Subject: Reactive ion etcher for university and small company laboratories

We need a reactive ion etcher that takes one 100 mm wafer (SEMI M1) at a time, loaded by hand by a standing operator. Students should see the plasma from the front and follow each step on the instruments. We expect to sell 20 a year.

Our users etch with CF4, CHF3, SF6 and oxygen. They need at least 400 W at 13.56 MHz, a steady pressure anywhere from 4 to 9 Pa, and less than 1e-5 mbar within an hour of closing the chamber. The gap between the electrodes must be adjustable from 30 to 160 mm without opening the chamber.

The chamber's loading rim may be at most 1,400 mm above the floor. Opening or closing it may take 60 N, and nothing may fall on a hand if one support fails. Opening the chamber or a service door must stop the RF. If mains or compressed air fails, process gas must stop, and vacuum valves that are shut must stay shut.

The machine must fit in 1,300 mm width, 950 mm depth and 2,450 mm height, with its leads and connectors, and weigh at most 450 kg. The laboratory provides 208 V three-phase at 20 A, air at 5.5 bar, nitrogen at 0.3 bar, water at 20 °C and 3 bar, a 200 mm exhaust duct overhead, and a backing pump outside the machine on a KF40 flange. Gas lines end in 1/4 inch face seals. Instruments must be 19 inch units to EIA-310, so that users can exchange them. The room is an ordinary laboratory at 15 to 30 °C, not a cleanroom.

We aim at a selling price of 95,000 US dollars.

The builder is a general equipment firm with machining, sheet metal, welding, painting and assembly. It also has regular suppliers for castings, mouldings, forgings, ceramics, springs, printed parts, timber and electronics.

**Design reasoning**

**What the brief fixes**

The wafer is 100 mm, so the powered electrode can be 152 mm across. The chamber needs RF from one side, gas from another and a wide pumping path. The main loads are:

- Atmosphere on the lid: 0.101 MPa × π/4 × 303² = 7.3 kN.
- Heat in the lower electrode: 500 W into 2 l/min of water warms it by 500 / (4,186 × 0.033) = 3.6 K.
- A seized turbopump rotor: an estimated 2.6 kN m about the pump's axis.

Twenty machines a year don't pay for moulds or casting patterns. I therefore use sawn tube, cut sheet, turned parts and bought instruments.

**Where to put the chamber and its pump**

| Question | Chosen | Alternative | Why it loses |
|---|---|---|---|
| Arrangement | Chamber on a low bay, beside a tall instrument bay | Everything in one stack | About 31 rack units lie below the chamber. Its rim would be at about 1,790 mm, against the allowed 1,400 |
| Pump | In the tall bay, by a side line | Under the chamber | The shield's 186 foot and the pump's 225 flange need 411 mm side by side; the floor has 320 |
| Chamber wall | 5 mm sheet, rolled | Turned from solid | A solid blank of 330 × 225 weighs 152 kg; the rolled wall weighs about 9 |
| Lid support | Two gas springs | None | 32 N m over 0.32 m is 100 N at the handle; 60 is allowed |
| RF matching | Two hand-turned capacitors | Motor-driven matching | It adds motors and a controller to the price, and hides the step from students |

The deck lies at 1,032 mm and the chamber's rim at 1,257. The matching box stands directly below the cathode, so the RF path is short. The pump's axis lies 535 mm from the chamber's, through a 152.4 mm line and an elbow. This costs some pumping speed but leaves the floor free for RF and water.

**Lid, hinge and moving electrode**

The lid is 36 mm thick at its rim and 14 over the recess. As a simply supported plate it sees 1.24 × 0.101 × (152/14)² = 15 MPa, and roughly twice that round its holes. This is far below the yield of 304L, about 170 MPa.

The seal stands 1.3 mm out of its groove. A fixed hinge would touch it at the rear first. The hinge pin therefore rides in slots, and sprung plungers lift it by 1.2 mm when the chamber is vented.

The gas springs give 26 N m against the lid's 32 when shut: 6 / 0.32 = 19 N to lift. Open, they give 31 against 15: 16 / 0.32 = 50 N to draw down. The lid stops at 60 degrees, with the electrode's stem about 23 mm from the hood's back wall. At 70 degrees the stem would pass through the wall.

The upper electrode hangs on a 19 mm stem that slides 160 mm through an O-ring. A screw locks it beside a scale. The gap runs from 25 to 185 mm.

**Keeping the plasma on the wafer**

A shield surrounds the cathode at 2 mm, too narrow a gap for plasma to burn in. The wafer lies in an alumina cover with a tweezer notch. The cathode is water cooled, but nothing clamps the wafer to it.

**Valves that stay shut**

The gate valve's 80 mm cylinder pushes with 0.55 × 5,027 = 2,765 N. Four links pass 6 degrees over centre and lock the disc without air. Roughing, foreline and gas valves shut by springs.

The gate valve and pump stand on two steel bearers. The four M10 bolts lie 194 mm from the axis, so a crash puts 2,600 / (4 × 0.194) = 3.4 kN on each. I don't trust wood screws with that. Pine beams carry only tubes, cables and a light meter, where a screw can go in anywhere.

The pump line is rigid. Peel shims of 3 to 7 mm let the gate valve meet it without strain.

**Pieces, materials and processes**

| Family | Material | Process and what it asks |
|---|---|---|
| Base and frames | S235 | Sawn box tube, drilled, welded, powder coated; square cuts |
| Chamber | 304L | Rolled shell, turned rings and ports, TIG welded |
| Lid | 304L | Plasma-cut disc, turned |
| Cathode | 304L | Turned and milled, then brazed over its water channel |
| Insulator, wafer cover | Alumina | Pressed and fired; only working faces ground |
| Upper electrode, shower plate | 6061-T6 | Turned, drilled; left bare |
| Gate valve body | 304L | Cut plates, welded; sealing faces machined afterwards |
| Gate links, pads | PEEK | Milled, turned; they run dry |
| Rack panels | 5052-H32 | Laser-cut, painted; flat |
| Hood walls | Galvanised DX51D | Laser-cut, folded, screwed |
| Canopy | DC01 | Laser-cut, welded, then zinc plated |
| Tops | Phenolic laminate | Routed |
| Gas tubes | 316L | Bent from electropolished tube, orbitally welded |

**What we buy**

We buy the 685 l/s turbopump, 500 W generator, flow controllers, gauges, cylinders, gas springs, capacitors, rack instruments, seals and fasteners. The gate and angle valves are our own, built round bought cylinders.

**Order of assembly**

1. Weld the frames, screw in the beams, bolt the frames to the base, and fit the trim.
2. Slide in the gate valve on its shims and bolt the pump below it.
3. Place the mains plate and the matching box.
4. Bolt the chamber to the deck on the bench, then lower both so that the RF tube enters its sliding contact.
5. Fit throttle, elbow and vacuum lines; then lid and gas springs.
6. Fit gas panel, services, instruments, hood and covers.

**Check against the brief**

The model that follows still lacks the lid stay, the second door contacts and the rack mounting asked for below. It can't be released without all three.

| Target | Verdict |
|---|---|
| 100 mm wafer, by hand | Met: pocket of 101 |
| Plasma visible in front, steps on the instruments | Met: 92 mm clear through the window's port; lamps show the valves and gas, and displays or meters the pressure, flows and RF power |
| Four gases | Met: four lines, each with its own controller and valve |
| 400 W at 13.56 MHz | Generator gives 500 W; delivered power to be tested |
| 4 to 9 Pa; 1e-5 mbar in an hour | To be tested |
| Gap 30 to 160 | Met: 25 to 185 |
| Rim at most 1,400 | Met: 1,257 |
| 60 N at the lid | Nominally 19 shut and 50 open, but not shown with tolerance: springs a tenth stronger need (34 − 15) / 0.32 = 59, before friction. Their greatest force must be fixed in the order, and the pull measured |
| Lid stays up on one support | Missed: one spring just holds the fully open lid, with about 15.5 N m against 15, but at 30 degrees it gives about 16 against 27 and the lid falls. A stay must catch it at any angle, but leave it free to sink the last few millimetres onto its seal, and otherwise let go only while the hand on the handle holds its release; with one spring gone, that hand carries about (32 − 13) / 0.32 = 59 N, so close to 60 that the finished lid must be weighed and the springs measured |
| RF stops on opening | Met for the lid, and for both doors unless a contact sticks; the screwed rear covers have no switch |
| Mains or air fails | Met: gas valves spring shut, and a shut gate stays locked |
| 1,300 × 950 × 2,450 | Met: about 1,152 × 850 × 2,205, with front leads and 70 mm of mains cord behind |
| 450 kg | Estimated at 390; to be weighed |
| 20 A supply | Met: the busiest phase carries about 10 A |
| Air, nitrogen, water, duct, KF40, face seals | Met: each ends at its own connector |
| 19 inch instruments | Missed in part: the openings take 32 and 19 units, and the set-point unit has a full 4-unit panel, because its case of 424 doesn't reach the rails' holes, 465 apart. But the RF generator stands on top and one gauge control on a beam, and three hand multimeters hang on a panel. All of these must become 19 inch units, in place of the blank panels; this may cost more, and the generator's heat inside a bay has to be worked out |
| 15 to 30 °C | To be tested with all instruments running |
| 95,000 dollars | Not costed; hand tuning, the rolled chamber and processes with little tooling serve it |

Weak spots, all still open; the buyer has yet to be asked about the last two:

- One spring alone barely holds the open lid, and lets it fall from halfway.
- The door circuit uses one channel of its safety relay; the other is linked across. One stuck contact in a door switch could leave the RF on, so each door needs a second, separate contact that stops the generator through its own interlock; the way of its cable up to the generator has to be worked out. A stuck main contactor does no such harm: the safety relay also cuts the valve board's supply, and the RF relay then opens the generator's interlock.
- An open gate stays open if air fails. If the buyer wants it to shut, it needs an air reservoir of its own behind a check valve, which mustn't feed the gas valves, and a pressure switch that drops its pilot valve when the supply fails.
- The wafer's temperature isn't controlled, because it lies loose on the cover. Its heating at 400 W has to be worked out and measured; if the resist can't stand it, the wafer needs a clamp and helium behind it.

design.py (build123d, millimetres) builds the pieces and their assembly, and ends with product, the parts list, where each made piece names the folder of its shop programs. Its other words: bodies: what moves as one, the first standing still; joins: how the copies of a body hold; joints: a tree, each at 0 in the pose drawn; stops: copies that meet at the end of a range; loops: pins that close a linkage; springs: their two ends; order: each copy with the way it comes from, and how far; show: about six seconds of the product at work; yearly: how many are made in a year; spec: the ratings, loads, sizes and flows of such a product; drives: what moves each axis; tools: tool points with their payload; harnesses: wires and cables with their ends, holds and runs, cut to length. Part 1 of 12:

FILE: design.py
"""Laboratory reactive ion etcher: a tall instrument and pump bay, and a low RF bay with the chamber under a hood.

x = 0 lies between the bays, y = 0 on the faces of the rack panels, z = 0 on the floor.
"""

from math import atan2, cos, degrees, hypot, radians, sin, sqrt, tan

from build123d import *


# ---------------------------------------------------------------- Patterns

UP, DOWN, LEFT, RIGHT, FRONT, BACK = (0, 0, 1), (0, 0, -1), (-1, 0, 0), (1, 0, 0), (0, -1, 0), (0, 1, 0)


def polar(r, angle):
    return r * cos(radians(angle)), r * sin(radians(angle))


def circle_of(d, n, start=0):
    return [polar(d / 2, start + 360 * k / n) for k in range(n)]


def corners(w, h, x=0, y=0):
    return [(x + i * w / 2, y + j * h / 2) for j in (-1, 1) for i in (-1, 1)]


def row(n, pitch, middle=0):
    return [middle + (k - (n - 1) / 2) * pitch for k in range(n)]


# ---------------------------------------------------------------- Sizes

# Standard parts
CAP_HEAD = {3: (5.5, 2.5), 4: (7, 3), 5: (8.5, 4), 6: (10, 5), 8: (13, 6)}  # ISO 4762: head, key
PAN_HEAD = {3: (5.6, 2.4), 3.5: (6.6, 2.9), 4: (8, 3.1), 5: (9.5, 3.7)}  # ISO 7045: head, height
HEXAGON = {3: (5.5, 2, 2.4), 4: (7, 2.8, 3.2), 6: (10, 4, 5.2), 8: (13, 5.3, 6.8), 10: (16, 6.4, 8.4), 16: (24, 10, 14.8)}  # flats, head, nut
WASHER = {8: (16, 8.4, 1.6), 16: (30, 17, 3)}  # ISO 7089
LARGE_WASHER, SPHERICAL_WASHER = (12, 4.3, 1), (30, 10.5, 7.5)  # ISO 7093 M4; DIN 6319 C and G, M10
SPRING_WASHER = (9, 4.3, 0.5)  # DIN 137 M4, pressed flat
CIRCLIP, CIRCLIP_GROOVE = (11.6, 7.6, 0.8), 0.9  # DIN 471 for a shaft of 8
CLEAR = {3: 3.4, 3.5: 3.9, 4: 4.5, 5: 5.5, 6: 6.6, 8: 9, 10: 11, 16: 18}
PILOT = 2.7  # for tapping screws 3.5
HEAD_PASS = 7.6  # lets the head of an M4 cap screw into a box tube
RELIEF = 3  # behind a thread of pitch 1.5
GROOVE_DEPTH, GROOVE_WIDTH = 0.75, 1.3  # of an O-ring's cord
DOVETAIL_W, DOVETAIL_H, DOVETAIL_ANGLE, DOVETAIL_VENT = 6.1, 2.55, 60, 6.5  # keeps a cord of 3.5 behind a mouth of 3.15
ENGRAVE, LEAD_IN, EDGE_BREAK = 0.3, 0.5, 0.3

# Rack bays (panels and rails to EIA-310)
U, PANEL_W, PANEL_T, PANEL_GAP, RACK_HOLES = 44.45, 482.6, 3, 0.8, 465.1
RACK_EDGE, RACK_NOTCH = 6.35, 6.35  # from a unit's border to its first hole; width of a panel's open slots
TALL_UNITS, LOW_UNITS = 32, 19
BAY_X, OPENING, DEPTH = 280, 486, 630
POST_W, POST_D, FRONT_POST_D, CROSS_H, TUBE_WALL, TUBE_R = 30, 50, 20, 40, 2, 3
BASE_Z, BASE_W, BASE_H, BASE_WALL, BASE_R, BASE_FRONT = 28, 80, 60, 4, 6, -22
FOOT_X, FRAME_BOLT_X = 510, 180
FRAME_Z = BASE_Z + BASE_H
SILL_Z = FRAME_Z + CROSS_H
TALL_HEAD, LOW_HEAD = SILL_Z + TALL_UNITS * U, SILL_Z + LOW_UNITS * U
TALL_TOP, LOW_TOP = TALL_HEAD + CROSS_H, LOW_HEAD + CROSS_H
INNER_POST, OUTER_POST = BAY_X - (OPENING + POST_W) / 2, BAY_X + (OPENING + POST_W) / 2
FRONT_POST, FRONT_CROSS, REAR_POST = FRONT_POST_D / 2, POST_D / 2, DEPTH - POST_D / 2
SIDE_X, REAR_Y = OUTER_POST + POST_W / 2, DEPTH - POST_D
SPAN, SPAN_Y = REAR_Y - FRONT_POST_D, (REAR_Y + FRONT_POST_D) / 2  # between the posts
RAIL_W, RAIL_T = 18, 3
BEZEL_W, BEZEL_D, BEZEL_R, BEZEL_SCREW_X = 14, 20, 1.5, OPENING / 2 + 7
TALL_BEZEL_SCREWS, LOW_BEZEL_SCREWS = row(3, 620, (FRAME_Z + TALL_TOP) / 2), row(2, 700, (FRAME_Z + LOW_TOP) / 2)
HEADER_SECTION = [(0, -CROSS_H / 2), (-3, -CROSS_H / 2), (2 - BEZEL_D, CROSS_H / 2 - 3), (2 - BEZEL_D, CROSS_H / 2), (0, CROSS_H / 2)]
HEADER_SCREWS, HEADER_SCREW_Z = row(2, 240), 8
LOWER_STRIP, UPPER_STRIP = (45, 0, FRAME_Z + 4, LOW_TOP), (35, -5, LOW_TOP + 11, TALL_TOP)  # width, x, from, to
STRIP_SCREW_X, STRIP_SCREWS = -14, (300, 900, 1100, 1500)
TOP_T, TOP_CORNER = 19, 18
TOP_OUTLINE, DECK_OUTLINE = (-570, 22, -40, 650), (-4, 576, -45, 650)  # x0, x1, y0, y1
DECK_Z = LOW_TOP + TOP_T
TOP_PASSAGE, TOP_PASSAGE_D = (-66, 520), 50  # for the generator's cables
ENTRY_W, ENTRY_L, ENTRY_H, ENTRY_SCREWS = 76, 84, 12, corners(48, 60)
ENTRY_BORES = {"control entry": (12.3, -15), "enable entry": (4.2, -3.5), "rf entry": (5, 4.5), "power entry": (9.6, 15)}  # diameter and y
SHELF_W, SHELF_H, SHELF_T, SHELF_L, SHELF_RELIEF = 52, 36, 3, 616, 98
TURBO_SHELF_Z, MATCH_SHELF_Z, SETPOINT_SHELF_Z = 532, 668, 430
SHELF_SCREW_X, SHELF_SCREWS_Y, SHELF_HOLE = 201, (125, 260), 7  # the wide holes let the matching box centre itself under the chamber
BAR_H, BAR_T, GAS_BARS, MAINS_BARS, BAR_SCREWS = 30, 4, (1355, 1495), (375, 615), row(2, 410)

# Pine beams, and the steel bearers under the gate valve
BEAM_W, BEAM_H, BEAM_EDGE, BEAM_X, BEAM_TOP, UPPER_BEAM_TOP = 38, 89, 4, 244, 812, 1434
GATE_X, GATE_Y, GATE_FEET_X, GATE_FEET_Y = -230, 425, row(2, 240), row(2, 304)
BEARER_L, BEARER_T, BEARER_FLANGE, BEARER_SEAT, BEARER_BOLT, BEARER_HOLE = 444, 6, 55, 290, 36, 15
SHIM, LEDGER_W, LEDGER_LIP = (30, 11, 5), 60, 40
BEARER_H, BEARERS_Y = BEAM_H - SHIM[2], [GATE_Y + y - BEARER_BOLT for y in GATE_FEET_Y]
CLEAT_L, CLEAT_T, CLEAT_SCREW, CLEAT_SINK = 60, 5, 42, 10
BEAM_SCREWS = row(2, SPAN - 2 * CLEAT_SCREW)
GAUGE_FOOT_Y, GAUGE_FOOT_SPAN = 230, 116

# Doors and covers
DOOR_T, DOOR_Z, DOOR_LIP, DOOR_OPEN = 1.5, FRAME_Z + POST_D + 2, 20, 110
HINGE_L, HINGE_T, HINGE_D, HINGE_SCREWS = 50, 2, 8, [(12.5, -15), (12.5, 15)]
HINGE_X = SIDE_X + DOOR_T + HINGE_T
LOW_HINGES = row(5, 188, 552)
TALL_HINGES = row(3, 480, 890)  # at the rear corner
CATCH_Z, CATCH_SCREWS = {-1: 650, 1: 760}, [(0, -18), (0, 18)]
PULL_SPAN, PULL_H, PULL_D = 56, 24, 7
PULL_FEET = [(x, 0) for x in row(2, PULL_SPAN)]
DOOR_PULL, DOOR_PULL_AT, DOOR_PULL_Z = (32, 90), 230, 880
COVER_T, COVER_W, SERVICE_TOP = 2, 542, 328
SERVICE_SCREWS, TALL_COVER_SCREWS, LOW_COVER_SCREWS = (160, 300), (360, 960, 1550), (360, 970)
SIDE_SHEET_SCREWS = [(y, z) for y in (FRONT_POST, REAR_POST) for z in (1080, 1520)]
SIDE_SHEET_WINDOW = (262, 490, 1280)  # y0, y1, top
DUCT_Y, DUCT_Z, DUCT_L, DUCT_SCREWS = 609, 1095, 410, row(2, 300)

# Exhaust hood
HOOD_T, HOOD_LEFT, HOOD_RIGHT, HOOD_FRONT, HOOD_BACK_RIGHT = 1.5, 25, 572, -35, 540
HOOD_H, HOOD_POST, HOOD_LIP = 868, 53, 25
HOOD_WINDOW = (255, 470, 230)  # y0, y1, height
HOOD_SIDE_FEET = [(HOOD_LEFT + 15, y) for y in (20, 200, 510)]
HOOD_BACK_FEET = [(x, DEPTH - 14) for x in (110, 300, 490)]
HOOD_SEAM = row(3, 340, 420)
HOOD_CABLE_HOLE = (590, 680)  # y, height
RIM_Z = DECK_Z + HOOD_H + 2 * HOOD_T + 1  # top of the canopy's rim
RIM_LEDGE, RIM_END_LEDGE, RIM_LIP, RIM_FRONT_LIP = 50, 22, 34, 14
RIM_SCREW_DROP, RIM_SIDE_SCREWS, RIM_BACK_SCREWS = 20, row(3, 270, 295), row(3, 200, 295)
GUSSET_W, GUSSET_H, GUSSET_SCREWS = 122, 110, [(15, -70), (35, -20), (95, -8.5)]
CANOPY_X, CANOPY_Y, CANOPY_W, CANOPY_D = 298, 298, 534, 654
CANOPY_H, CANOPY_TOP, COLLAR_D, COLLAR_H = 240, 260, 200, 60
DUCT_TAP_D, DUCT_TAP_WALL, DUCT_TAP_L = 6, 1, 30
EXHAUST_SWITCH, EXHAUST_SWITCH_AT, EXHAUST_SWITCH_EARS = (58, 40), (470, 780), [(x, 0) for x in row(2, 72)]  # diameter and depth; y and height
PANE_T, PANE_BACK, PANE_Z, PANE_SCREWS = 6, 610, 1050, row(4, 190, 288)
PANE_CLIP, PANE_CLIP_T, PANE_CLIP_FOOT, PANE_CLIP_Z, PANE_CLIPS_Y = (24, 28, 48), 2, 18, 38, (170, 560)  # width, foot and height; its two screws

# Vacuum flanges
CF_D, CF_T, CF_CIRCLE, CF_RECESS, CF_KNIFE, CF_TUBE, CF_BORE = 70, 12.7, 58.7, 48.3, 41.9, 38, 35  # CF40, ISO 3669
CF_TIP, CF_FLOOR, CF_FLANK, CF_HOLE = 0.65, 1.2, 20, 6.7
ISO_D, ISO_T, ISO_CIRCLE, ISO_RECESS, ISO_RECESS_H, ISO_NECK = 225, 16, 200, 153, 4.5, 24  # ISO-F160, ISO 1609
KF40_D, KF40_RECESS, KF_STUB, RING_WEB = 55, 41.2, 20, 3.9  # KF, ISO 2861
RING_H, KF40_RING, ISO_RING = 8, (41, 40, 42, 5), (152.9, 150, 158.1, 5.3)  # lips, bore, web, cord of the seal
OUTER_RING_D, OUTER_RING_BORE, SCREEN_PITCH, SCREEN_WIRE = 189.5, 172, 10, 0.6
KF40_CLAMP, CLAMP_H = (KF40_D, 47), 16  # flange, bore
ASA_D, ASA_T, ASA_CIRCLE = 279, 20, 241.3  # 6 inch ASA

# Chamber; heights from the deck, but LINE_Z from the floor; angles from +x
CHAMBER_X, CHAMBER_Y = BAY_X, 265
SHELL_D, SHELL_H = 330, 225
SHELL_T, FLOOR_T, TOP_RING_BORE, TOP_RING_T = 5, 15, 290, 15
SHELL_BORE = SHELL_D - 2 * SHELL_T
CHAMBER_BOLTS = corners(190, 190)
PORT_FACE, PORT_L, MANOMETER_NECK = 193, 36, 22  # the manometer's port is longer by so much
PORTS = {"upper blank": (240, 154), "lower blank": (310, 72), "vent": (221, 74), "manometer": (315, 174), "pirani": (0, 86), "ion": (45, 160)}  # angle, height
WINDOW_ANGLE, WINDOW_Z, WINDOW_FACE, WINDOW_RIM, WINDOW_CLEAR = 270, 95, 192, 118, 98
WINDOW_TUBE, WINDOW_BORE, WINDOW_L, WINDOW_THREAD, GLASS_D, GLASS_T, WINDOW_PAD = 108, 92, 43, 14, 105, 8, 1
LINE_D, LINE_T, LINE_Z = 152.4, 3, 1153
LINE_BORE, SADDLE_D = LINE_D - 2 * LINE_T, SHELL_BORE - 2
LID_SEAL, WINDOW_SEAL, CATHODE_SEAL, GLAND_SEAL, STEM_SEAL = (298, 5.3), (95, 2.6), (85, 3.5), (36, 3.5), (18.5, 3.5)

# Cathode
CATHODE_D, CATHODE_T, CATHODE_CAP_T, PLATEN_T, INSULATOR_T, INSULATOR_NECK, STEM_INSULATOR_D = 152, 14, 4, 3, 10, 60, 84
CATHODE_Z = FLOOR_T + INSULATOR_T
CATHODE_TOP = CATHODE_Z + CATHODE_T + CATHODE_CAP_T
CATHODE_STEM_D, CATHODE_TAIL_D, CATHODE_STEM_L, CATHODE_SOCKET, CATHODE_FLAT, CATHODE_FLAT_L = 40, 36, 123, 4, 16, 22
WATER_HOLES, WATER_BORE, WATER_TUBE_L, WATER_SOCKET, CHANNEL_H, SMALL_TUBE, SMALL_WALL = [(-9, 0), (9, 0)], 5.6, 42, 12, 5, 6.35, 0.9
WATER_RISER, WATER_NECK_L = 9, 40
DARK_SPACE, SHIELD_T, SHIELD_FOOT, SHIELD_FOOT_T, SHIELD_SCREWS = 2, 2, 186, 4, circle_of(174, 4, 45)
WAFER_D, WAFER_T, WAFER_FLAT, POCKET_D, POCKET_H = 100, 0.525, 32.5, 101, 1  # SEMI M1
PLATEN_D, POCKET_VENT = CATHODE_D + 2 * DARK_SPACE - 1, 4
TWEEZER_NOTCH, TWEEZER_NOTCH_H, TWEEZER_NOTCH_Y = (16, 28), 1.8, -56

# Lid and anode; heights from the lid's underside
LID_D, LID_T, LID_CHAMFER = 336, 36, 6
LID_RECESS_D, LID_RECESS_H, LID_OPEN = 284, 22, 60
STEM_D, STEM_TOP, ANODE_TRAVEL = 19, 298, 160
ANODE_D, ANODE_T, ANODE_Z, SHOWER_D, SHOWER_H, SHOWER_SCREWS = 180, 6, 6, 150, 8, circle_of(139, 4, 45)
ANODE_HOLE, SHOWER_HOLE, SHOWER_SINK = 1.5, 1, 6.5
GLAND_D, GLAND_H, GLAND_FLANGE, GLAND_FLANGE_T, GLAND_SCREWS, GLAND_PORT_Z, GLAND_FLAT = 34, 50, 64, 8, circle_of(54, 4, 45), 27, 15
GLAND_NECK, GLAND_HEXAGON_Z, NUT_CAP_D = 27, 19, 32
GLAND_BORE, GLAND_SEAT, GLAND_SEAT_Z, GLAND_THREAD, NUT_Z, NUT_H, LOCK_Z = 22, 24.6, 36, 30, 40, 20, 56
GLAND_BUSH_Z, GLAND_BUSH_TOP = GLAND_SEAT_Z + 4.5, GLAND_H + 2
GLAND_SPIGOT, GLAND_SPIGOT_L, GUIDE_D, GUIDE_L, GUIDE_FLAT, GUIDE_LAND = 29, 13, 24, 20, 11, 3.5
GUIDE_Z = LID_RECESS_H - SHOWER_H + 0.5
STEM_CONTACT_GROOVE, STEM_CONTACT_Z = (21, 5.2), -3.75  # diameter and width
CONTACT_T, CONTACT_GIVE = 0.15, 0.15  # strip of a contact band, and how far the rod presses it back
COLLAR_OD, COLLAR_T, COLLAR_KNOB = 30, 14, 11
LOCK_KNOB = 20
HANDLE_Y, HANDLE_SPAN, HANDLE_H, HANDLE_D, HANDLE_BEND, HANDLE_BAR = -130, 104, 62, 8, 20, (118, 20, 10)
HANDLE_PLUG = 2  # room for the plug welds under its ends
SCALE_X, SCALE_Y, SCALE_W, SCALE_H = -61, -12, 19, 230
SCALE_T = 8
LID_PLUGS, LID_PLUG_HOLE, LID_SWITCH = [(84, -50), (-90, 74)], 26, (-123, 18)
HOSE_D, HOSE_ROOT, HOSE_WALL, HOSE_PITCH, HOSE_BEND, HOSE_CUFF = 17.5, 15, 0.5, 4, 36, 12  # corrugated gas hose; its places are from the middle of the lid's top
HOSE_Y, HOSE_Z, HOSE_ARCH, HOSE_X, HOSE_LANDING = 62, 51, 62, 90, 84
HOSE_GRIP_Y, HOSE_END, HOSE_TAIL_BEND = 124, 148, 10

# Lid hinge and counterbalance
PIVOT_Y, PIVOT_Z, PIVOT_D, BUSH_D, BUSH_L = 190, 243, 12, 16, 12
ARM_W, ARM_T, ARM_SCREWS, HINGE_BLOCK_W, HEEL = 40, 12, corners(22, 30, 0, 135), 88, 21
PIN_RISE, PIN_SPARE, PIN_FLAT = 1.2, 1, 5  # its rise from its place under vacuum, the slots' spare at each end, its flats from the axis
CHEEK_H, HEEL_FACE = 18, (15, 36)
PLUNGERS_X, PLUNGER_BORE, PLUNGER_L, PLUNGER_NOSE, PLUNGER_SCREW, PLUNGER_SCREW_L = row(2, 64), 16.5, 11, 8, 18, 10
HINGE_SPRING = (16, 3.2, 5, 34.5, 28)  # outside, wire, coils, free and fitted length
TAIL_Y, TAIL_Z, ANCHOR_Z, SPRING_X, SPRING_BAR_D, SPRING_BAR_L, LUG_T, LUG_END = 49, 34, 33, 60, 12, 140, 12, 13
STRUT_D, STRUT_ROD, STRUT_BODY, STRUT_SHORT, STRUT_STROKE = 22, 8, 168, 188, 65
EYE_D, EYE_T, EYE_BORE, EYE_PLAY = 16, 10, 8, 0.2
CIRCLIP_X = SPRING_X + EYE_T / 2 + EYE_PLAY
STRUT_L = hypot(TAIL_Y, PIVOT_Z + TAIL_Z - ANCHOR_Z)
SENSOR, SENSOR_ANGLE, SENSOR_GAP, SENSOR_SCREWS = (12, 56, 10), 25, 1.5, [(0, -22), (0, -4)]
SENSOR_PAD, SENSOR_PAD_Y = (16, 28, 12), -13

# Gauges and valves on the chamber
VENT_REACH, MANOMETER_STUB, MANOMETER_STEM, PURGE_TAP = 44, 52, 16, 23
VENT_SEAL, PURGE_SOCKET, MANOMETER_TURN = (9.5, 3.5), 3, 30  # the turn puts the purge tube between two bolts
VENT_RECESS, SHARED_SEALS = VENT_SEAL[0] + 2 * GROOVE_WIDTH * VENT_SEAL[1], (CATHODE_SEAL, GLAND_SEAL, VENT_SEAL)
FITTING_TUBE, FITTING_L, FITTING_SOCKET, UNION_L, PURGE_WALL = 6, 22, 12, 34, 1
PURGE_X, PURGE_Y, PURGE_H, PURGE_CAP, PURGE_CAP_H, PURGE_SCREWS = 462, 160, 108, 28, 14, [(0, -24), (0, 24)]
PURGE_PLUG, PURGE_PLUG_AT, PURGE_PLUG_TURN = (50, 14, 11), (522, 113), -20
VENT_PASSAGE, GAUGE_PASSAGE = (66, 80), (495, 400)

# Pump line and throttle
ELBOW_R = 152.4
LINE_ANGLE = degrees(atan2(GATE_Y - CHAMBER_Y, GATE_X - CHAMBER_X))
ELBOW_FACE = hypot(GATE_X - CHAMBER_X, GATE_Y - CHAMBER_Y) - ELBOW_R - ISO_NECK  # from the chamber's axis
THROTTLE_T, THROTTLE_BORE, THROTTLE_FLAT, VANE_T, VANE_GAP, VANE_SCREWS = 40, 146, 106, 2, 0.3, row(2, 80)
SPINDLE_D, SPINDLE_BUSH, SPINDLE_BUSH_L, SPINDLE_FOOT, SPINDLE_TOP, SPINDLE_SEAL = 10, 15, 10, -84, 126, VENT_SEAL
SPINDLE_SEAT, SPINDLE_GLAND, SPINDLE_GLAND_T, SPINDLE_SEAL_ROOM = 16, 30, 2, 4.5
SPINDLE_SHOULDER = THROTTLE_FLAT - SPINDLE_BUSH_L - SPINDLE_SEAL_ROOM
STOOL_L, STOOL_W, STOOL_H, STOOL_SCREWS, MOTOR_SCREWS = 64, 40, 46, [(x, 0) for x in row(2, 53)], corners(31, 31)  # NEMA 17
STOOL_BORE, STOOL_WINDOW, STOOL_SINK, STOOL_FOOT, MOTOR_SINK = 24, 17, 9, 9, 6
COUPLING_SCREWS = [(SPINDLE_D / 2, -5), (2.5, 7)]  # radius and height of their tips
PUMP_FACE = ELBOW_FACE - THROTTLE_T - 2 * RING_WEB
ISO_BOLTS, ASA_BOLTS, ASA_SEAL = circle_of(ISO_CIRCLE, 8, 22.5), circle_of(ASA_CIRCLE, 8, 22.5), (175, 5.3)

# Gate valve, about its bore
GATE_W, GATE_REAR, GATE_FRONT, GATE_PLATE_T, GATE_ROOM_H, GATE_FLANGE_T = 280, 140, -295, 20, 30, 18
GATE_H = 2 * GATE_PLATE_T + GATE_ROOM_H
GATE_SEAM_Y, GATE_SEAM, GATE_TOP_SCREWS = -147, (2, 1), corners(252, 54, 0, -240)
GATE_WALL, GATE_BEVEL, GATE_ROOM_R, GATE_STROKE, GATE_EAR = 8, 5, 8, 168, 30
GATE_ROOM_W, GATE_ROOM_END = GATE_W - 2 * GATE_WALL, GATE_REAR - GATE_WALL
BONNET_W, BONNET_T, MOUTH_T, MOUTH_R = 334, 20, 20, 3
DISC_W, DISC_R, DISC_T, DISC_SEAL, DISC_PINS, DISC_PIN_Z, DISC_EAR, SEAT_GAP = 176, 14, 16, (156, 3.5), row(2, 100), 7.5, 20, 0.15
LINK_L, LINK_W, LINK_T, LINK_PIN, LINK_PLAY, LINK_LOCKED, LINK_FOLDED = 12, 14, 11, 8, 0.5, 6, 42  # degrees before and behind the upright
DISC_Z, LINK_PIN_L, LINK_EYE = GATE_ROOM_H - SEAT_GAP - DISC_T, 40, LINK_PIN + 0.03
LINK_FEET = [(y + LINK_L * sin(radians(LINK_LOCKED)), DISC_Z + DISC_PIN_Z - LINK_L * cos(radians(LINK_LOCKED))) for y in DISC_PINS]
CARRIAGE_FRONT, CARRIAGE_REAR, TRAY_REAR, TRAY_R, LINK_SLOT = -120, 114, 92, 8, (14, 32)
TRAY_W, TRAY_Z = DISC_W + 2 * (LINK_T + 2 * LINK_PLAY), LINK_FEET[0][1] + LINK_L * cos(radians(LINK_FOLDED)) - DISC_PIN_Z
DISC_BORE, DISC_BORE_L, DISC_SPRINGS_X = 6.5, 22.5, row(2, 100)
GATE_SPRING = (6, 0.8, 18, 37, DISC_BORE_L)  # outside, wire, coils, free and fitted length
GLIDE_D, GLIDE_SEAT, GLIDE_PROUD, GLIDE_PLAY, FLOOR_GLIDES, SIDE_GLIDES = 12, 6, 0.8, 0.3, corners(230, 140), (-106, 102)
CARRIAGE_W = GATE_ROOM_W - 2 * (GLIDE_PROUD + GLIDE_PLAY)
BONNET_SCREWS, BONNET_SINK, BONNET_SEAL = [(x, y) for x in row(4, 105) for y in row(2, 55)], 11, (276, 38, 2.6)
BONNET_DOWELS, DOWEL_D, DOWEL_L, DOWEL_HOLE = [(x, BONNET_SCREWS[0][1]) for x in row(2, 168)], 5, 28, 5.2
CYLINDER_X, CYLINDER_D, CYLINDER_L = 108, 104, 196
CYLINDER_BORE, ROD_D, ROD_SEAL, CYLINDER_NOSE = 80, 16, (15.5, 2.6), 30
OPENING_PORT, SHUTTING_PORT, AIR_WAY, GALLERY_R = 7, 156, 4, 46  # in the nose and in the end cap
NOSE_L, SPIGOT_D, SPIGOT_L, ROD_SEAT = 8, 20, 13.5, 17
ROD_TIP, ROD_TIP_L, ROD_CONE, ROD_SOCKET, ROD_PIN_Y = 12, 20, 5, 12.3, 12
GATE_PILOT_X, GATE_PILOT_SCREWS = -60, [(-34, 0), (34, 0)]
NECK_Z = BEAM_TOP + GATE_H + GATE_FLANGE_T + ASA_T
TURBO_L, TURBO_PORT_X, TURBO_PORT_Z, TURBO_RPM = 250, 113, 170, 49000

# Roughing and backing lines
ROUGH_X, ROUGH_Z, ROUGH_D, ROUGH_WALL, BRANCH_Z, BRANCH_END = -450, 878, 38.1, 1.6, 990, -300
TEE_Y, TEE_HOLE, OUTLET_Y, FORELINE_D, FORELINE_BEND = 571, 32, 670, 25.4, 38
VALVE_A, VALVE_D, VALVE_BORE, VALVE_SEAT, VALVE_TOP, VALVE_FLANGE = 65, 64, 58, 44, 141, 88
VALVE_LIFT, POPPET_D, POPPET_T, POPPET_H, POPPET_SEAL, VALVE_SEAL, VALVE_SCREWS = 24, 52, 6, 18, GLAND_SEAL, (61, 2.6), circle_of(78, 4, 45)
VALVE_FLANGE_T, VALVE_BONNET_T, VALVE_ROD, PISTON_Z, PISTON_T = 6, 4, 12, 12, 8
ACTUATOR_PORT, AIR_RISER = 6, 25  # under the piston
ACTUATOR_Z = VALVE_TOP + VALVE_BONNET_T
STEM_BELLOWS, LINE_BELLOWS = (36, 22, VALVE_TOP - VALVE_SEAT - POPPET_T), (36, 22, 36)  # outside, inside and fitted length
PIPE_CLIP_Z, PIPE_CLIP_W, PIPE_CLIP_T, PIPE_CLIP_SCREWS = 760, 20, 3, [(x, 0) for x in row(2, 66)]
BACKING_Z = BEAM_TOP - RING_WEB - TURBO_PORT_Z
RUN_START, LEG_END = GATE_Y + VALVE_A + RING_WEB + KF_STUB, BACKING_Z + VALVE_A + RING_WEB + KF_STUB
BYPASS_RISE = BRANCH_Z - ROUGH_Z - VALVE_A - RING_WEB - KF_STUB

# Thermocouple gauge tubes: on the elbow for the crossover, on the turbopump's foreline, and on the roughing line
GAUGE_D, GAUGE_L, GAUGE_PLUG_L, CROSSOVER_ANGLE = 30, 33, 16, 19  # the angle is measured round the elbow from its foot
GAUGE_BOSS_D, GAUGE_BOSS_L, GAUGE_BOSS_PROUD = 16, 10, 6
OCTAL_PIN, OCTAL_PINS, OCTAL_KEY, OCTAL_L = 2.36, circle_of(17.45, 8), 7.8, 11  # octal base
ROUGH_GAUGE_Y, TURBO_GAUGE_FACE = 611, 88

# Rack spaces: bay, units above it, units high
POWER_SLOT, DISPLAY_SLOT, BADGE_SLOT, THROTTLE_SLOT, FLOW_SLOT = (-BAY_X, 0, 1), (-BAY_X, 1, 2), (-BAY_X, 3, 1), (-BAY_X, 4, 2), (-BAY_X, 6, 2)
METER_SLOT, VALVE_SLOT, HANGER_SLOT, TURBO_SLOT, LARGE_SLOT = (-BAY_X, 8, 3), (-BAY_X, 11, 3), (-BAY_X, 17, 3), (-BAY_X, 20, 3), (-BAY_X, 23, 7)
RF_SLOT, TUNING_SLOT, GENERATOR_SLOT, SETPOINT_SLOT, ION_SLOT, LOW_BLANK_SLOT = (BAY_X, 0, 3), (BAY_X, 3, 4), (BAY_X, 7, 2), (BAY_X, 9, 4), (BAY_X, 13, 2), (BAY_X, 15, 3)
SPARE_SCREWS = [(-BAY_X, 14, 1, 1), (-BAY_X, 14, 1, -1), (-BAY_X, 15, -1, 0)]  # in open rails: bay, units above, side, hole
TOGGLE_BUSH, SMALL_BUSH, LARGE_BUSH, ROCKER_HOLE = 6, 10, 16, (13, 20)

# Solder lugs of the controls: number, pitch, and how far behind the panel's face they begin and end
LUGS = {"Toggle switch": (2, 5, 18, 22), "Button body": (4, 3, 34, 38), "Fuse holder": (2, 5, 32, 36), "Status lamp": (2, 3, 18, 21), "Key switch": (4, 3.5, 30, 34),
        "Rocker switch": (2, 7, 20, 25), "Panel jack": (2, 5, 14, 18), "Mode switch": (4, 4, 17, 20), "Potentiometer": (3, 2.54, 23, 31)}
LUGS["Square button body"] = LUGS["Button body"]

# Controls, from the middle of their panel
POWER_TOGGLES, POWER_BUTTONS, POWER_LAMPS, POWER_FUSES = [(-193, 3), (-100, 3)], [(-167, 3), (-126, 3)], [(126, 3), (164, 3)], [(97, 3), (193, 3)]
DISPLAY_W, DISPLAY_BODY, DISPLAY_SCREWS = 246, (208, 72, 200), corners(230, 72)
BADGE, BADGE_T = (200, 34), 1.5
THROTTLE_KEYS = [*[(x, -25) for x in row(4, 20, -129)], *[(x, y) for x in row(4, 20.5, -21) for y in (18, -15)]]
MODULE_H, MODULE_T, CHANNEL_W = 87, 1.5, 73
FLOW_CHANNELS, FLOW_MASTER = row(4, CHANNEL_W, 66), (-150, 140)
FLOW_LAMPS = [*[(-206, y) for y in row(7, 9.5)], *[(-160, y) for y in row(3, 7)], *[(x + 25, y) for x in FLOW_CHANNELS for y in (17, 28)]]
FLOW_KEYS = [*[(x, 22) for x in row(4, 23, -126)], *[(x, -23) for x in row(4, 17.5, -127)], (-100, 1), *[(x + 25, -21) for x in FLOW_CHANNELS]]
CHASSIS_W, CHASSIS_H, CHASSIS_D = 430, 71, 255
REAR_SOCKETS = [*[(x, 0) for x in row(5, 70)], (105, 22)]  # D-sub
RELAY_METER, LARGE_METER, SMALL_METER = (124, 102), (106, 93), (100, 66)
RELAY_METER_AT, RELAY_METER_BODY, RELAY_METER_STUDS = [(-142, 0)], (106, 96, 110), corners(116, 70)
MOVEMENT_D, MOVEMENT_AT = 30, [(0, 15)]
LARGE_METERS_AT, LARGE_METER_BODY, LARGE_METER_STUDS = [(12, -6), (152, -6)], (88, 226), corners(90, 76)
SMALL_METER_BODY, SMALL_METER_STUDS, METER_POSTS, TIMER_BODY, ION_CASE_D = (52, 32), corners(80, 46), row(2, 28), 58, 320
HALF_PANEL_SCREWS = [(7, y) for y in row(2, 57)]
VALVE_LAMPS = [*[(x, y) for x in (-206, -122) for y in row(3, 16.5, 23)], (-164, 51)]
VALVE_ROCKERS, VALVE_KEY, VALVE_SELECTOR, TURBO_TOGGLE = [(x, -33) for x in (-163, *row(4, 26, -84))], [(-204, -35)], [(-164, 15)], [(120, 0)]
RELAY_CHASSIS, RELAY_DECK = (-222, -15, 126, 54), -6  # x0, x1, depth, height; its top from the panel's middle
CHASSIS_T, CHASSIS_RAIL, CHASSIS_RAIL_L = 2, 8, 88
CHASSIS_RAILS_X = (RELAY_CHASSIS[0] + CHASSIS_T + CHASSIS_RAIL / 2, RELAY_CHASSIS[1] - CHASSIS_T - CHASSIS_RAIL / 2)
CHASSIS_RAILS_Y, CHASSIS_SIDE_SCREWS = (-14, -53), (37, 79)  # from the panel's middle; from its back
RELAYS, RELAY_PLUGS, RELAY_FEET, RELAY_FOOT_T = [(x, 112) for x in (-196, -156, -116)], [(x, 28) for x in (-190, -70)], [(x, 0) for x in row(2, 30)], 4
BRACKET, BRACKET_AT, BRACKET_SCREWS = (196, 58, 20), (-119, 35), [(x, 11) for x in row(2, 164)]  # width, height, foot
LOOM_HOLES, LOOM_HOLE, LOOM_BORE = [(x, 78) for x in (-186, -82, -50)], 19, 15
CONNECTOR_TAIL, CONNECTOR_L = 14, 42
RELAY_W, RELAY_H, RELAY_BACK, RELAY_FRONT, RELAY_SHELF, RELAY_AXIS = 22, 46, (5, 22), -20, 31, 16
RELAY_TERMINALS, RELAY_TAB_H = corners(11, 11, 0, -9), 7
TURBO_TOGGLES, TURBO_LAMPS = [(107, 20), (81, -36), (100, -36)], [(-121, y) for y in row(3, 19, -17)]
TIMER_AT, TIMER_W, TIMER_STUDS, BIAS_METER_AT, RF_TOGGLES = [(-177, 0)], 72, corners(58, 58), [(-30, 0)], [(-113, 0), (53, 0)]
RF_BUTTONS, RF_JACKS, INPUT_TUNE, LOAD_TUNE, COUNTER_STUDS = [(180, 26), (180, -26)], [(x, 3) for x in row(3, 63, -30)], (111, -3), (131, -22), corners(58, 50, 0, 4)
POLE_PITCH = 19
BREAKER_AT, BREAKER_SCREWS, POWER_METERS_AT, POWER_DIAL = (-159, 3), [(x, y) for x in row(3, POLE_PITCH) for y in row(2, 40)], [(-27, 1), (85, 1)], [(162, 8)]
GENERATOR_BUTTONS, GUARD_SCREWS, GUARD_GAP = [(-105, y) for y in row(3, 27, 2)], corners(428, 50, 0, 6), 55
GUARD_WINDOW, GUARD_PLUG, BREAKER_D, BREAKER_TERMINALS = (56, 48), [(29, -4)], 48, [(x, y) for y in (14, -14) for x in row(3, POLE_PITCH)]
ION_ROCKERS = [(x, -22) for x in (30, 108, 141, 184)]
SETPOINT_W, SETPOINT_H, SETPOINT_Y, SETPOINT_D, SETPOINT_T = 424, 140, 0, 270, 1.5
SETPOINT_DIALS = [(x, y) for y in (44, 0, -44) for x in row(5, 33, -35)][:-1]
SETPOINT_KNOBS = [(x, y) for y in reversed(row(4, 29)) for x in row(3, 25, 119)][:-1]
SETPOINT_PLUGS = [(31, -44), (144, -43.5), *[(169, y) for y in row(4, 29)]]
SETPOINT_BUTTONS, SETPOINT_HANDLES = [(71, 31), (71, -7)], [(-172, 54, 0), (199, 10, 90)]

# What hangs on, or stands on, the tall bay
MULTIMETER_X, MULTIMETER_Z, HOLSTER = row(3, 90, -322), 730, (88, 188, 44)
HOLSTER_PAD, BANANA_PITCH, LOW_DIAL, HIGH_DIAL = 1.5, 19, (0, -12), (-13, 13)
SHEET, SHEETS_AT = (214, 268), [(-103, 14), (115, 8)]
GENERATOR, GENERATOR_X, GENERATOR_Y, GENERATOR_FOOT = (220, 158, 380), -133, -10, 10
GENERATOR_JACK = [(60, -30)]
GENERATOR_LAMPS = corners(31, 21, 52, 34)
GENERATOR_TURN = 9  # toward the operator
BINDER, BINDER_AT = (185, 290, 19), (-436, 135)

# Matching network; x from the bay's middle
MATCH_W, MATCH_FRONT, MATCH_BACK, MATCH_TOP, MATCH_T, MATCH_LIP = 424, 70, 340, 966, 2, 18
MATCH_H, MATCH_Z = MATCH_TOP - MATCH_SHELF_Z, (MATCH_TOP + MATCH_SHELF_Z) / 2
MATCH_SCREWS_X, MATCH_SCREWS_Z, MATCH_SCREW_IN = row(4, 110), row(3, 110), 11
MATCH_SEAMS = (MATCH_FRONT + MATCH_SCREW_IN, MATCH_BACK - MATCH_SCREW_IN)
RF_TUBE_D, RF_TUBE_BORE, RF_TUBE_FOOT, RF_TUBE_FOOT_T = 108, 102, 134, 4
RF_TUBE_H, RF_TUBE_SCREWS = DECK_Z - MATCH_TOP - 6, circle_of(122, 6)
RF_COLLAR_D, RF_COLLAR_H, RF_COLLAR_FOOT, RF_COLLAR_SCREWS = 120, 24, 144, circle_of(133, 4, 45)
RF_CONTACT_GROOVE, RF_CONTACT_Z = (110.5, 8.2), 16  # diameter and width
CAPACITOR_D, CAPACITOR_L, MOUNT_D, MOUNT_L, CAPACITOR_SCREWS, MOUNT_SCREWS = 55, 115, 80, 28, circle_of(36, 2, 90), circle_of(66, 2)
MOUNT_BORE, MOUNT_SINK, CLAMP_PLATE_D, CLAMP_PLATE_T, PILLAR_D, PILLAR_TAP, PILLARS = 18, 15, 84, 3, 13, 8, circle_of(70, 3, 90)
VANES, VANE_PITCH, VANE_SHEET, ROTOR_D, STATOR_D = 25, 3.6, 0.8, 54, 64
STRAP_T, STRAP_W, SHAFT_D, SHAFT_BODY, SHAFT_FRONT, KNOB_SCREW_Y = 1, 28, 6, 12, -24, -19
CAPACITOR_Y = MATCH_FRONT + MATCH_T + MOUNT_L + STRAP_T
STRAP_Y = CAPACITOR_Y + CAPACITOR_L
COIL_D, COIL_TUBE, COIL_PITCH, COIL_TURNS, COIL_X, COIL_Z = 70, 6, 13, 6, 66, 772
COIL_RISE, COIL_LEG = COIL_TURNS * COIL_PITCH, CAPACITOR_L / 2 + 4
RF_POST_Z, RF_JACK = DECK_Z + CATHODE_Z - CATHODE_STEM_L + 10, (150, 860)
RF_PLUG_L, RF_POST_D, INPUT_ROD_D, SHAFT_HUB, KNOB_D, KNOB_INDEX = 34, 16, 4, 16, 34, (5, 12)
WATER_BULKHEADS = [(-150, 730), (-110, 730)]
PADDER_AT, PADDER_D, PADDER_L, PADDER_STUD, PADDER_POST_D, PADDER_POST_TAP = (172, 915), 30, 24, 8, 16, 12
PADDER_POST_L = STRAP_Y - PADDER_L - MATCH_FRONT - MATCH_T

# Circuit boards
BOARD_T, BOARD_R, BOARD_HOLE, BOARD_GAP, PIN_D, PIN_HOLE = 1.6, 2, 3.2, 15, 0.8, 1
BIAS_BOARD, BIAS_BOARD_AT, BIAS_BOARD_SCREWS, BIAS_GROMMET = (130, 70), (-105, 895), corners(120, 60), (-147, 815)
VALVE_BOARD, VALVE_BOARD_Z, VALVE_BOARD_SCREWS = (190, 50), 32, [(x, y) for x in row(3, 90) for y in row(2, 40)]
SETPOINT_BOARD, SETPOINT_BOARD_X, SETPOINT_BOARD_GAP, BUTTON_PASS = (276, 116), -22, 28, 20
BOARD_PLUGS = {  # the nets of their pins; a slash tells apart wires of the same net
    "Bias board": {"J1": "CATHODE", "J2": "PEAK BIAS GND RANGE METER"},
    "Valve board": {"J1": "INLET 0V +24V MAY_VENT MODE_PUMP VENT PURGE ASK_ROUGH ASK_FORE ASK_GATE", "J2": "GATE 0V VENT 0V/2 PURGE 0V/3 ROUGH FORE 0V/5", "J3": "TURBO GAS RF 0V/4 +24V",
                    "J4": "VENT PURGE ROUGH FORE OPEN GAS +24V 0V +24V/2 MODE_VENT MODE_PUMP MODE_ETCH +24V/3 ASK_TURBO",
                    "J5": "+24V SHUT OPEN +24V/2 CROSSOVER +24V/3 BACKED ETCH_2 GAS TURBO_1 TURBO GAS/2 RF"},
    "Setpoint board": {"J1": "PROCESS 0V", "J2": "FLOW1 FLOW2 FLOW3 FLOW4 0V PRESSURE 0V/2", "J3": "+24V BUTTON1 BUTTON1/2 0V", "J4": "+24V BUTTON2 BUTTON2/2 0V"}}

# Earth studs: the copy that each is welded to, its place, the way it faces and the way its wire leaves
EARTH_FLANGE, EARTH_FLANGE_T, EARTH_STUD_L, EARTH_RING_T, DOOR_EARTH_Z, DOOR_EARTH_Y = 10, 2, 10, 0.8, 420, 225
EARTHS = {
    "low frame": ("Low rear post-1", (INNER_POST, REAR_Y, 325), FRONT, RIGHT),
    "tall frame": ("Tall rear post-1", (-INNER_POST, REAR_Y, 300), FRONT, RIGHT),
    "left hinge": ("Tall hinge post-1", (-OUTER_POST, REAR_Y, DOOR_EARTH_Z), FRONT, DOWN),
    "left door": ("Tall door-1", (-SIDE_X, DEPTH / 2 + DOOR_EARTH_Y, DOOR_EARTH_Z), RIGHT, DOWN),
    "right hinge": ("Low hinge post-1", (OUTER_POST, FRONT_POST_D, DOOR_EARTH_Z), BACK, DOWN),
    "right door": ("Low door-1", (SIDE_X, DEPTH / 2 - DOOR_EARTH_Y, DOOR_EARTH_Z), LEFT, DOWN),
    "chamber": ("Spring lug-1", (CHAMBER_X, CHAMBER_Y + PIVOT_Y + LUG_END, DECK_Z + ANCHOR_Z), BACK, RIGHT),
    "lid hinge": ("Hinge block-1", (CHAMBER_X - HINGE_BLOCK_W / 2, CHAMBER_Y + 178, DECK_Z + 188), LEFT, UP),
    "lid": ("Lid-1", (CHAMBER_X - 40, CHAMBER_Y + 135, DECK_Z + SHELL_H + LID_T), UP, BACK),
    "hinge block": ("Hinge block-1", (CHAMBER_X, CHAMBER_Y + PIVOT_Y + 14, DECK_Z + 195), BACK, DOWN),
    "hood": ("Hood back-1", (CHAMBER_X, DEPTH, DECK_Z + 100), FRONT, UP),
    "front post": ("Low front post-1", (INNER_POST, FRONT_POST_D, 623), BACK, DOWN),
    "breaker panel": ("Generator panel-1", (80, PANEL_T, 623), BACK, DOWN),
}

# Gas panel; the gas flows downward
PLATE_Y, GAS_PLATE_T, GAS_PLATE = REAR_Y + 4, 6, (292, 1222, 1510)  # width, from, to
GAS_X, GAS_STANDOFF, GAS_FEET = -354, 30, (BAR_SCREWS[0], 57)  # the feet are from the bay's middle
GAS_BACK = PLATE_Y - GAS_STANDOFF
GAS_AXIS, FLOW_AXIS, SMALL_BEND = 28, 12.7, 14
GAS_Y = GAS_BACK - GAS_PLATE_T - GAS_AXIS
GAS_PITCH = 48
GAS_LINES = [GAS_X + k * GAS_PITCH for k in (-2, -1, 1, 2)]
GAS_VALVE_Z, GAS_VALVE_L, GAS_BODY, FLOW_L, GLAND_L, MALE_GLAND_L = 1318, 57, 27, 124, 33, 43
GAS_NECK, GAS_NECK_L, GAS_ACTUATOR, FLOW_H = 16, 14, (34, 28), 102
FACE_SEAL, FACE_SEAL_PITCH, FACE_SEAL_BORE, FACE_SEAL_NOSE, FACE_SEAL_L = 14.29, 1.411, 4.6, (12.2, 4.8), 15.7  # 1/4 face seal, 9/16-18
BEAD_D, BEAD_H, FACE_GASKET = 7.85, 0.4, (11.9, 5.6, 0.7)  # 1/4 face seal
FLOW_SCREWS = [(-9, 34.5), (9, -34.5)]
FLOW_Z = GAS_VALVE_Z + (GAS_VALVE_L + FLOW_L) / 2
TEE_BODY, TEE_LEG, TEE_RUN = 11, 12, GAS_PITCH / 2
MANIFOLD_FROM, MANIFOLD_TO, MANIFOLD_Z = GAS_LINES[0] - TEE_RUN, GAS_LINES[-1] + TEE_RUN, GAS_VALVE_Z - GAS_VALVE_L / 2 - GLAND_L - TEE_LEG
RISER_X, RISER_TOP, RISERS_Y = -BAY_X - BEAM_X - (BEAM_W + SMALL_TUBE) / 2, 1523, row(5, -9, 536)  # at the lower beam; the fifth is the spare line
RISER_SET, RISER_SET_Z, SPARE_DROP_X, SPARE_SET_Z = RISERS_Y[0] - GAS_Y, (860, 1330), -511, 820  # between the beams the risers are set forward
RISER_FOOT, RISER_SWING = 455, 45
INLET_X, INLETS_Z, INLET_STUB, INLET_NOSE = -480, row(5, -36, 230), 27, 30
INLET_Y, RISER_CLAMP_Y = DEPTH - INLET_STUB, RISERS_Y[2]
RISER_CLAMP, RISER_SLOT, RISER_CLAMP_SCREWS, RISER_CLAMP_DROP = (72, 20, 8), 6, [(x, 0) for x in row(2, 56)], 35
OUTLET_TURN_X, FEED_DROP_X, FEED_Y = -185, -235, 565
FEED_JOINT_Z, FEED_SLOPE, FEED_Z, FEED_X, FEED_TOP, FEED_CLIP = 1170, (-85, 1105), 1048, 385, 1110, (200, FEED_Y - 14)
DUMP_Y, DUMP_JOG, DUMP_VALVE_L = 560, (1120, 1088), 86
DUMP_VALVE_Z = ROUGH_Z + ROUGH_D / 2 - 2 + MALE_GLAND_L + DUMP_VALVE_L / 2
PILOTS_AT, PILOTS, PILOT_H = (-108, sum(GAS_BARS) / 2), row(6, 18), 62
PILOT_SCREWS = [(0, z - PILOTS_AT[1]) for z in GAS_BARS]

# Mains plate and service plates; x from the bay's middle
MAINS_PLATE, MAINS_PLATE_T, RAIL_L, RAIL_SCREWS = (440, 270), 2, 400, row(3, 180)
MAINS_Z = sum(MAINS_BARS) / 2

RAIL_DEVICES = {  # width, height, depth; terminals in a row, and the heights of the rows over the plate
    "Main breaker": (54, 85, 70, 3, [30]), "Main contactor": (45, 78, 88, 3, [30, 50]), "Branch breaker": (18, 85, 70, 1, [30]),
    "Control supply": (40, 125, 113, 4, [50]), "Safety relay": (22.5, 100, 112, 4, [36, 50]), "Rail terminal": (60, 90, 66, 10, [16, 28, 40])}
STRIP, STRIP_AT, STRIP_OUTLETS, STRIP_EARS = (390, 44, 44), (-290, 340), row(8, 46), [(x, 0) for x in row(2, 406)]
WATER_BAR, WATER_WAY, WATER_OUTLETS = 25, 11, (36, 62)
MAINS_INLET, WATER_INLETS, AIR_INLETS = (180, 230), [(-70, 200), (-70, 270)], [(40, 200), (40, 270), (90, 270)]

# Cable tie mounts: the copy that each sticks to, its place, the way it faces and the way of the cable
TIE_H, UNDER_DECK, MAINS_FACE, SHEET_FACE = 5, LOW_TOP - POST_D, PLATE_Y - MAINS_PLATE_T, POST_W / 2 - INNER_POST
DUCT_FLOOR, CONTROLLER_TOP, SPARE_X = POST_W / 2 - OUTER_POST + 1.5, 2 * (TALL_HEAD - (TURBO_SLOT[1] + TURBO_SLOT[2] / 2) * U) - TURBO_SHELF_Z, -375
CHASSIS_ROOF = TALL_HEAD - (VALVE_SLOT[1] + VALVE_SLOT[2] / 2) * U + RELAY_DECK - CHASSIS_T
TIES = {
    "rf low": ("Side member-6", (INNER_POST, 530, UNDER_DECK), DOWN, RIGHT),
    "rf high": ("Side sheet-1", (SHEET_FACE, 535, 1350), LEFT, UP),
    "manometer low": ("Side member-6", (INNER_POST, 495, UNDER_DECK), DOWN, RIGHT),
    "manometer high": ("Side sheet-1", (SHEET_FACE, 505, 1320), LEFT, UP),
    "manometer deck": ("Deck-1", (530, 300, DECK_Z), UP, BACK),
    "manometer under": ("Deck-1", (320, 495, LOW_TOP), DOWN, RIGHT),
    "pirani under": ("Deck-1", (320, 420, LOW_TOP), DOWN, RIGHT),
    "ion gauge": ("Match back-1", (435, MATCH_BACK, 720), BACK, UP),
    "foreline gauge": ("Gate seat plate-1", (-125, 545, BEAM_TOP + GATE_H), UP, (0.8, -0.6, 0)),
    "roughing gauge": ("Gate seat plate-1", (-104, 520, BEAM_TOP + GATE_H), UP, (0.6, -0.8, 0)),
    "crossover gauge": ("Gate seat plate-1", (-345, 540, BEAM_TOP + GATE_H), UP, (0.7, 0.7, 0)),
    "pirani": ("Side member-6", (INNER_POST, 420, UNDER_DECK), DOWN, RIGHT),
    "air low": ("Side member-3", (-INNER_POST, 420, FRAME_Z + POST_D), UP, RIGHT),
    "air high": ("Inner beam-1", (BEAM_X - BAY_X - BEAM_W / 2, 563, 790), LEFT, UP),
    "air beam": ("Outer beam-1", (BEAM_W / 2 - BAY_X - BEAM_X, 170, 745), RIGHT, (0, -0.8, 0.6)),
    "pilot air": ("Gate bearer-1", (-210, BEARERS_Y[0] + BEARER_T, BEAM_TOP - BEAM_H + 12), BACK, RIGHT),
    "pilots middle": ("Gas plate-1", (-282, GAS_BACK, 1461), BACK, RIGHT),
    "pilots left": ("Gas plate-1", (-426, GAS_BACK, 1461), BACK, RIGHT),
    "duct top": ("Wiring duct-1", (DUCT_FLOOR, DUCT_Y, 1280), RIGHT, UP),
    "duct foot": ("Wiring duct-1", (DUCT_FLOOR, DUCT_Y, 910), RIGHT, UP),
    "spare rear": ("Turbo controller case-1", (SPARE_X, 236, CONTROLLER_TOP), UP, RIGHT),
    "spare front": ("Turbo controller case-1", (SPARE_X, 40, CONTROLLER_TOP), UP, RIGHT),
    "roughing air": ("Outer beam-1", (-515, 480, BEAM_TOP), UP, BACK),
    "foreline air": ("Tall hinge post-1", (POST_W / 2 - OUTER_POST, REAR_POST, 780), RIGHT, UP),
    "foreline air low": ("Tall hinge post-1", (POST_W / 2 - OUTER_POST, REAR_POST, 640), RIGHT, UP),
    "nitrogen low": ("Match back-1", (90, MATCH_BACK, 770), BACK, UP),
    "nitrogen": ("Match shell-1", (BAY_X - MATCH_W / 2, 220, 935), LEFT, BACK),
    "interlock": ("Hood back-1", (300, DEPTH, 1345), FRONT, (-0.6, 0, 0.8)),
    "interlock top": ("Tall top-1", (-50, 585, TALL_TOP + TOP_T), UP, RIGHT),
    "purge nitrogen": ("Match back-1", (465, MATCH_BACK, 800), BACK, UP),
    "upper right": ("Mains plate-1", (420, MAINS_FACE, 585), FRONT, RIGHT),
    "upper middle": ("Mains plate-1", (380, MAINS_FACE, 590), FRONT, RIGHT),
    "upper left": ("Mains plate-1", (295, MAINS_FACE, 590), FRONT, RIGHT),
    "lower right": ("Mains plate-1", (365, MAINS_FACE, 400), FRONT, RIGHT),
    "lower left": ("Mains plate-1", (280, MAINS_FACE, 400), FRONT, RIGHT),
    "control left": ("Mains plate-1", (150, MAINS_FACE, 615), FRONT, RIGHT),
    "control right": ("Mains plate-1", (330, MAINS_FACE, 615), FRONT, RIGHT),
    "plate foot": ("Mains plate-1", (320, MAINS_FACE, 372), FRONT, RIGHT),
    "plate corner": ("Mains plate-1", (455, MAINS_FACE, 372), FRONT, RIGHT),
    "breaker cable": ("Match floor-1", (135, 260, MATCH_SHELF_Z), DOWN, BACK),
    "turbo cord": ("Shelf angle-2", (-INNER_POST - POST_W / 2, 400, TURBO_SHELF_Z - 20), RIGHT, (0, -0.6, 0.8)),
    "earth low": ("Deck-1", (470, 480, LOW_TOP), DOWN, BACK),
    "earth high": ("Deck-1", (400, 465, DECK_Z), UP, RIGHT),
    "power feed": ("Side member-4", (-INNER_POST - POST_W / 2, 260, 1560), LEFT, BACK),
    "power left": ("Power panel-1", (-320, PANEL_T, 1528), BACK, RIGHT),
    "power right": ("Power panel-1", (-250, PANEL_T, 1528), BACK, RIGHT),
    "crossing": ("Shelf angle-2", (-INNER_POST - POST_W / 2, 350, TURBO_SHELF_Z - 20), RIGHT, (0, 0.6, 0.8)),
    "left shelf": ("Shelf angle-1", (-490, 260, TURBO_SHELF_Z - SHELF_T), DOWN, (0.6, 0.8, 0)),
    "white cable": ("Outer beam-1", (BEAM_W / 2 - BAY_X - BEAM_X, 65, 780), RIGHT, UP),
    "left edge": ("Shelf angle-1", (-505, 150, TURBO_SHELF_Z - SHELF_T), DOWN, BACK),
    "left catch": ("Tall catch post-1", (-OUTER_POST, FRONT_POST_D, 580), BACK, UP),
    "right catch": ("Low catch post-1", (OUTER_POST, REAR_Y, 610), FRONT, UP),
    "right post": ("Low catch post-1", (OUTER_POST, REAR_Y, 460), FRONT, UP),
    "rockers right": ("Relay chassis-1", (-350, 55, CHASSIS_ROOF), DOWN, RIGHT),
    "rockers left": ("Relay chassis-1", (-425, 55, CHASSIS_ROOF), DOWN, RIGHT),
    "turbo switch": ("Turbo switch panel-1", (-240, PANEL_T, 1040), BACK, RIGHT),
    "sensors left": ("Gate seat plate-1", (-320, 255, BEAM_TOP + GATE_H), UP, RIGHT),
    "sensors right": ("Gate seat plate-1", (-140, 255, BEAM_TOP + GATE_H), UP, RIGHT),
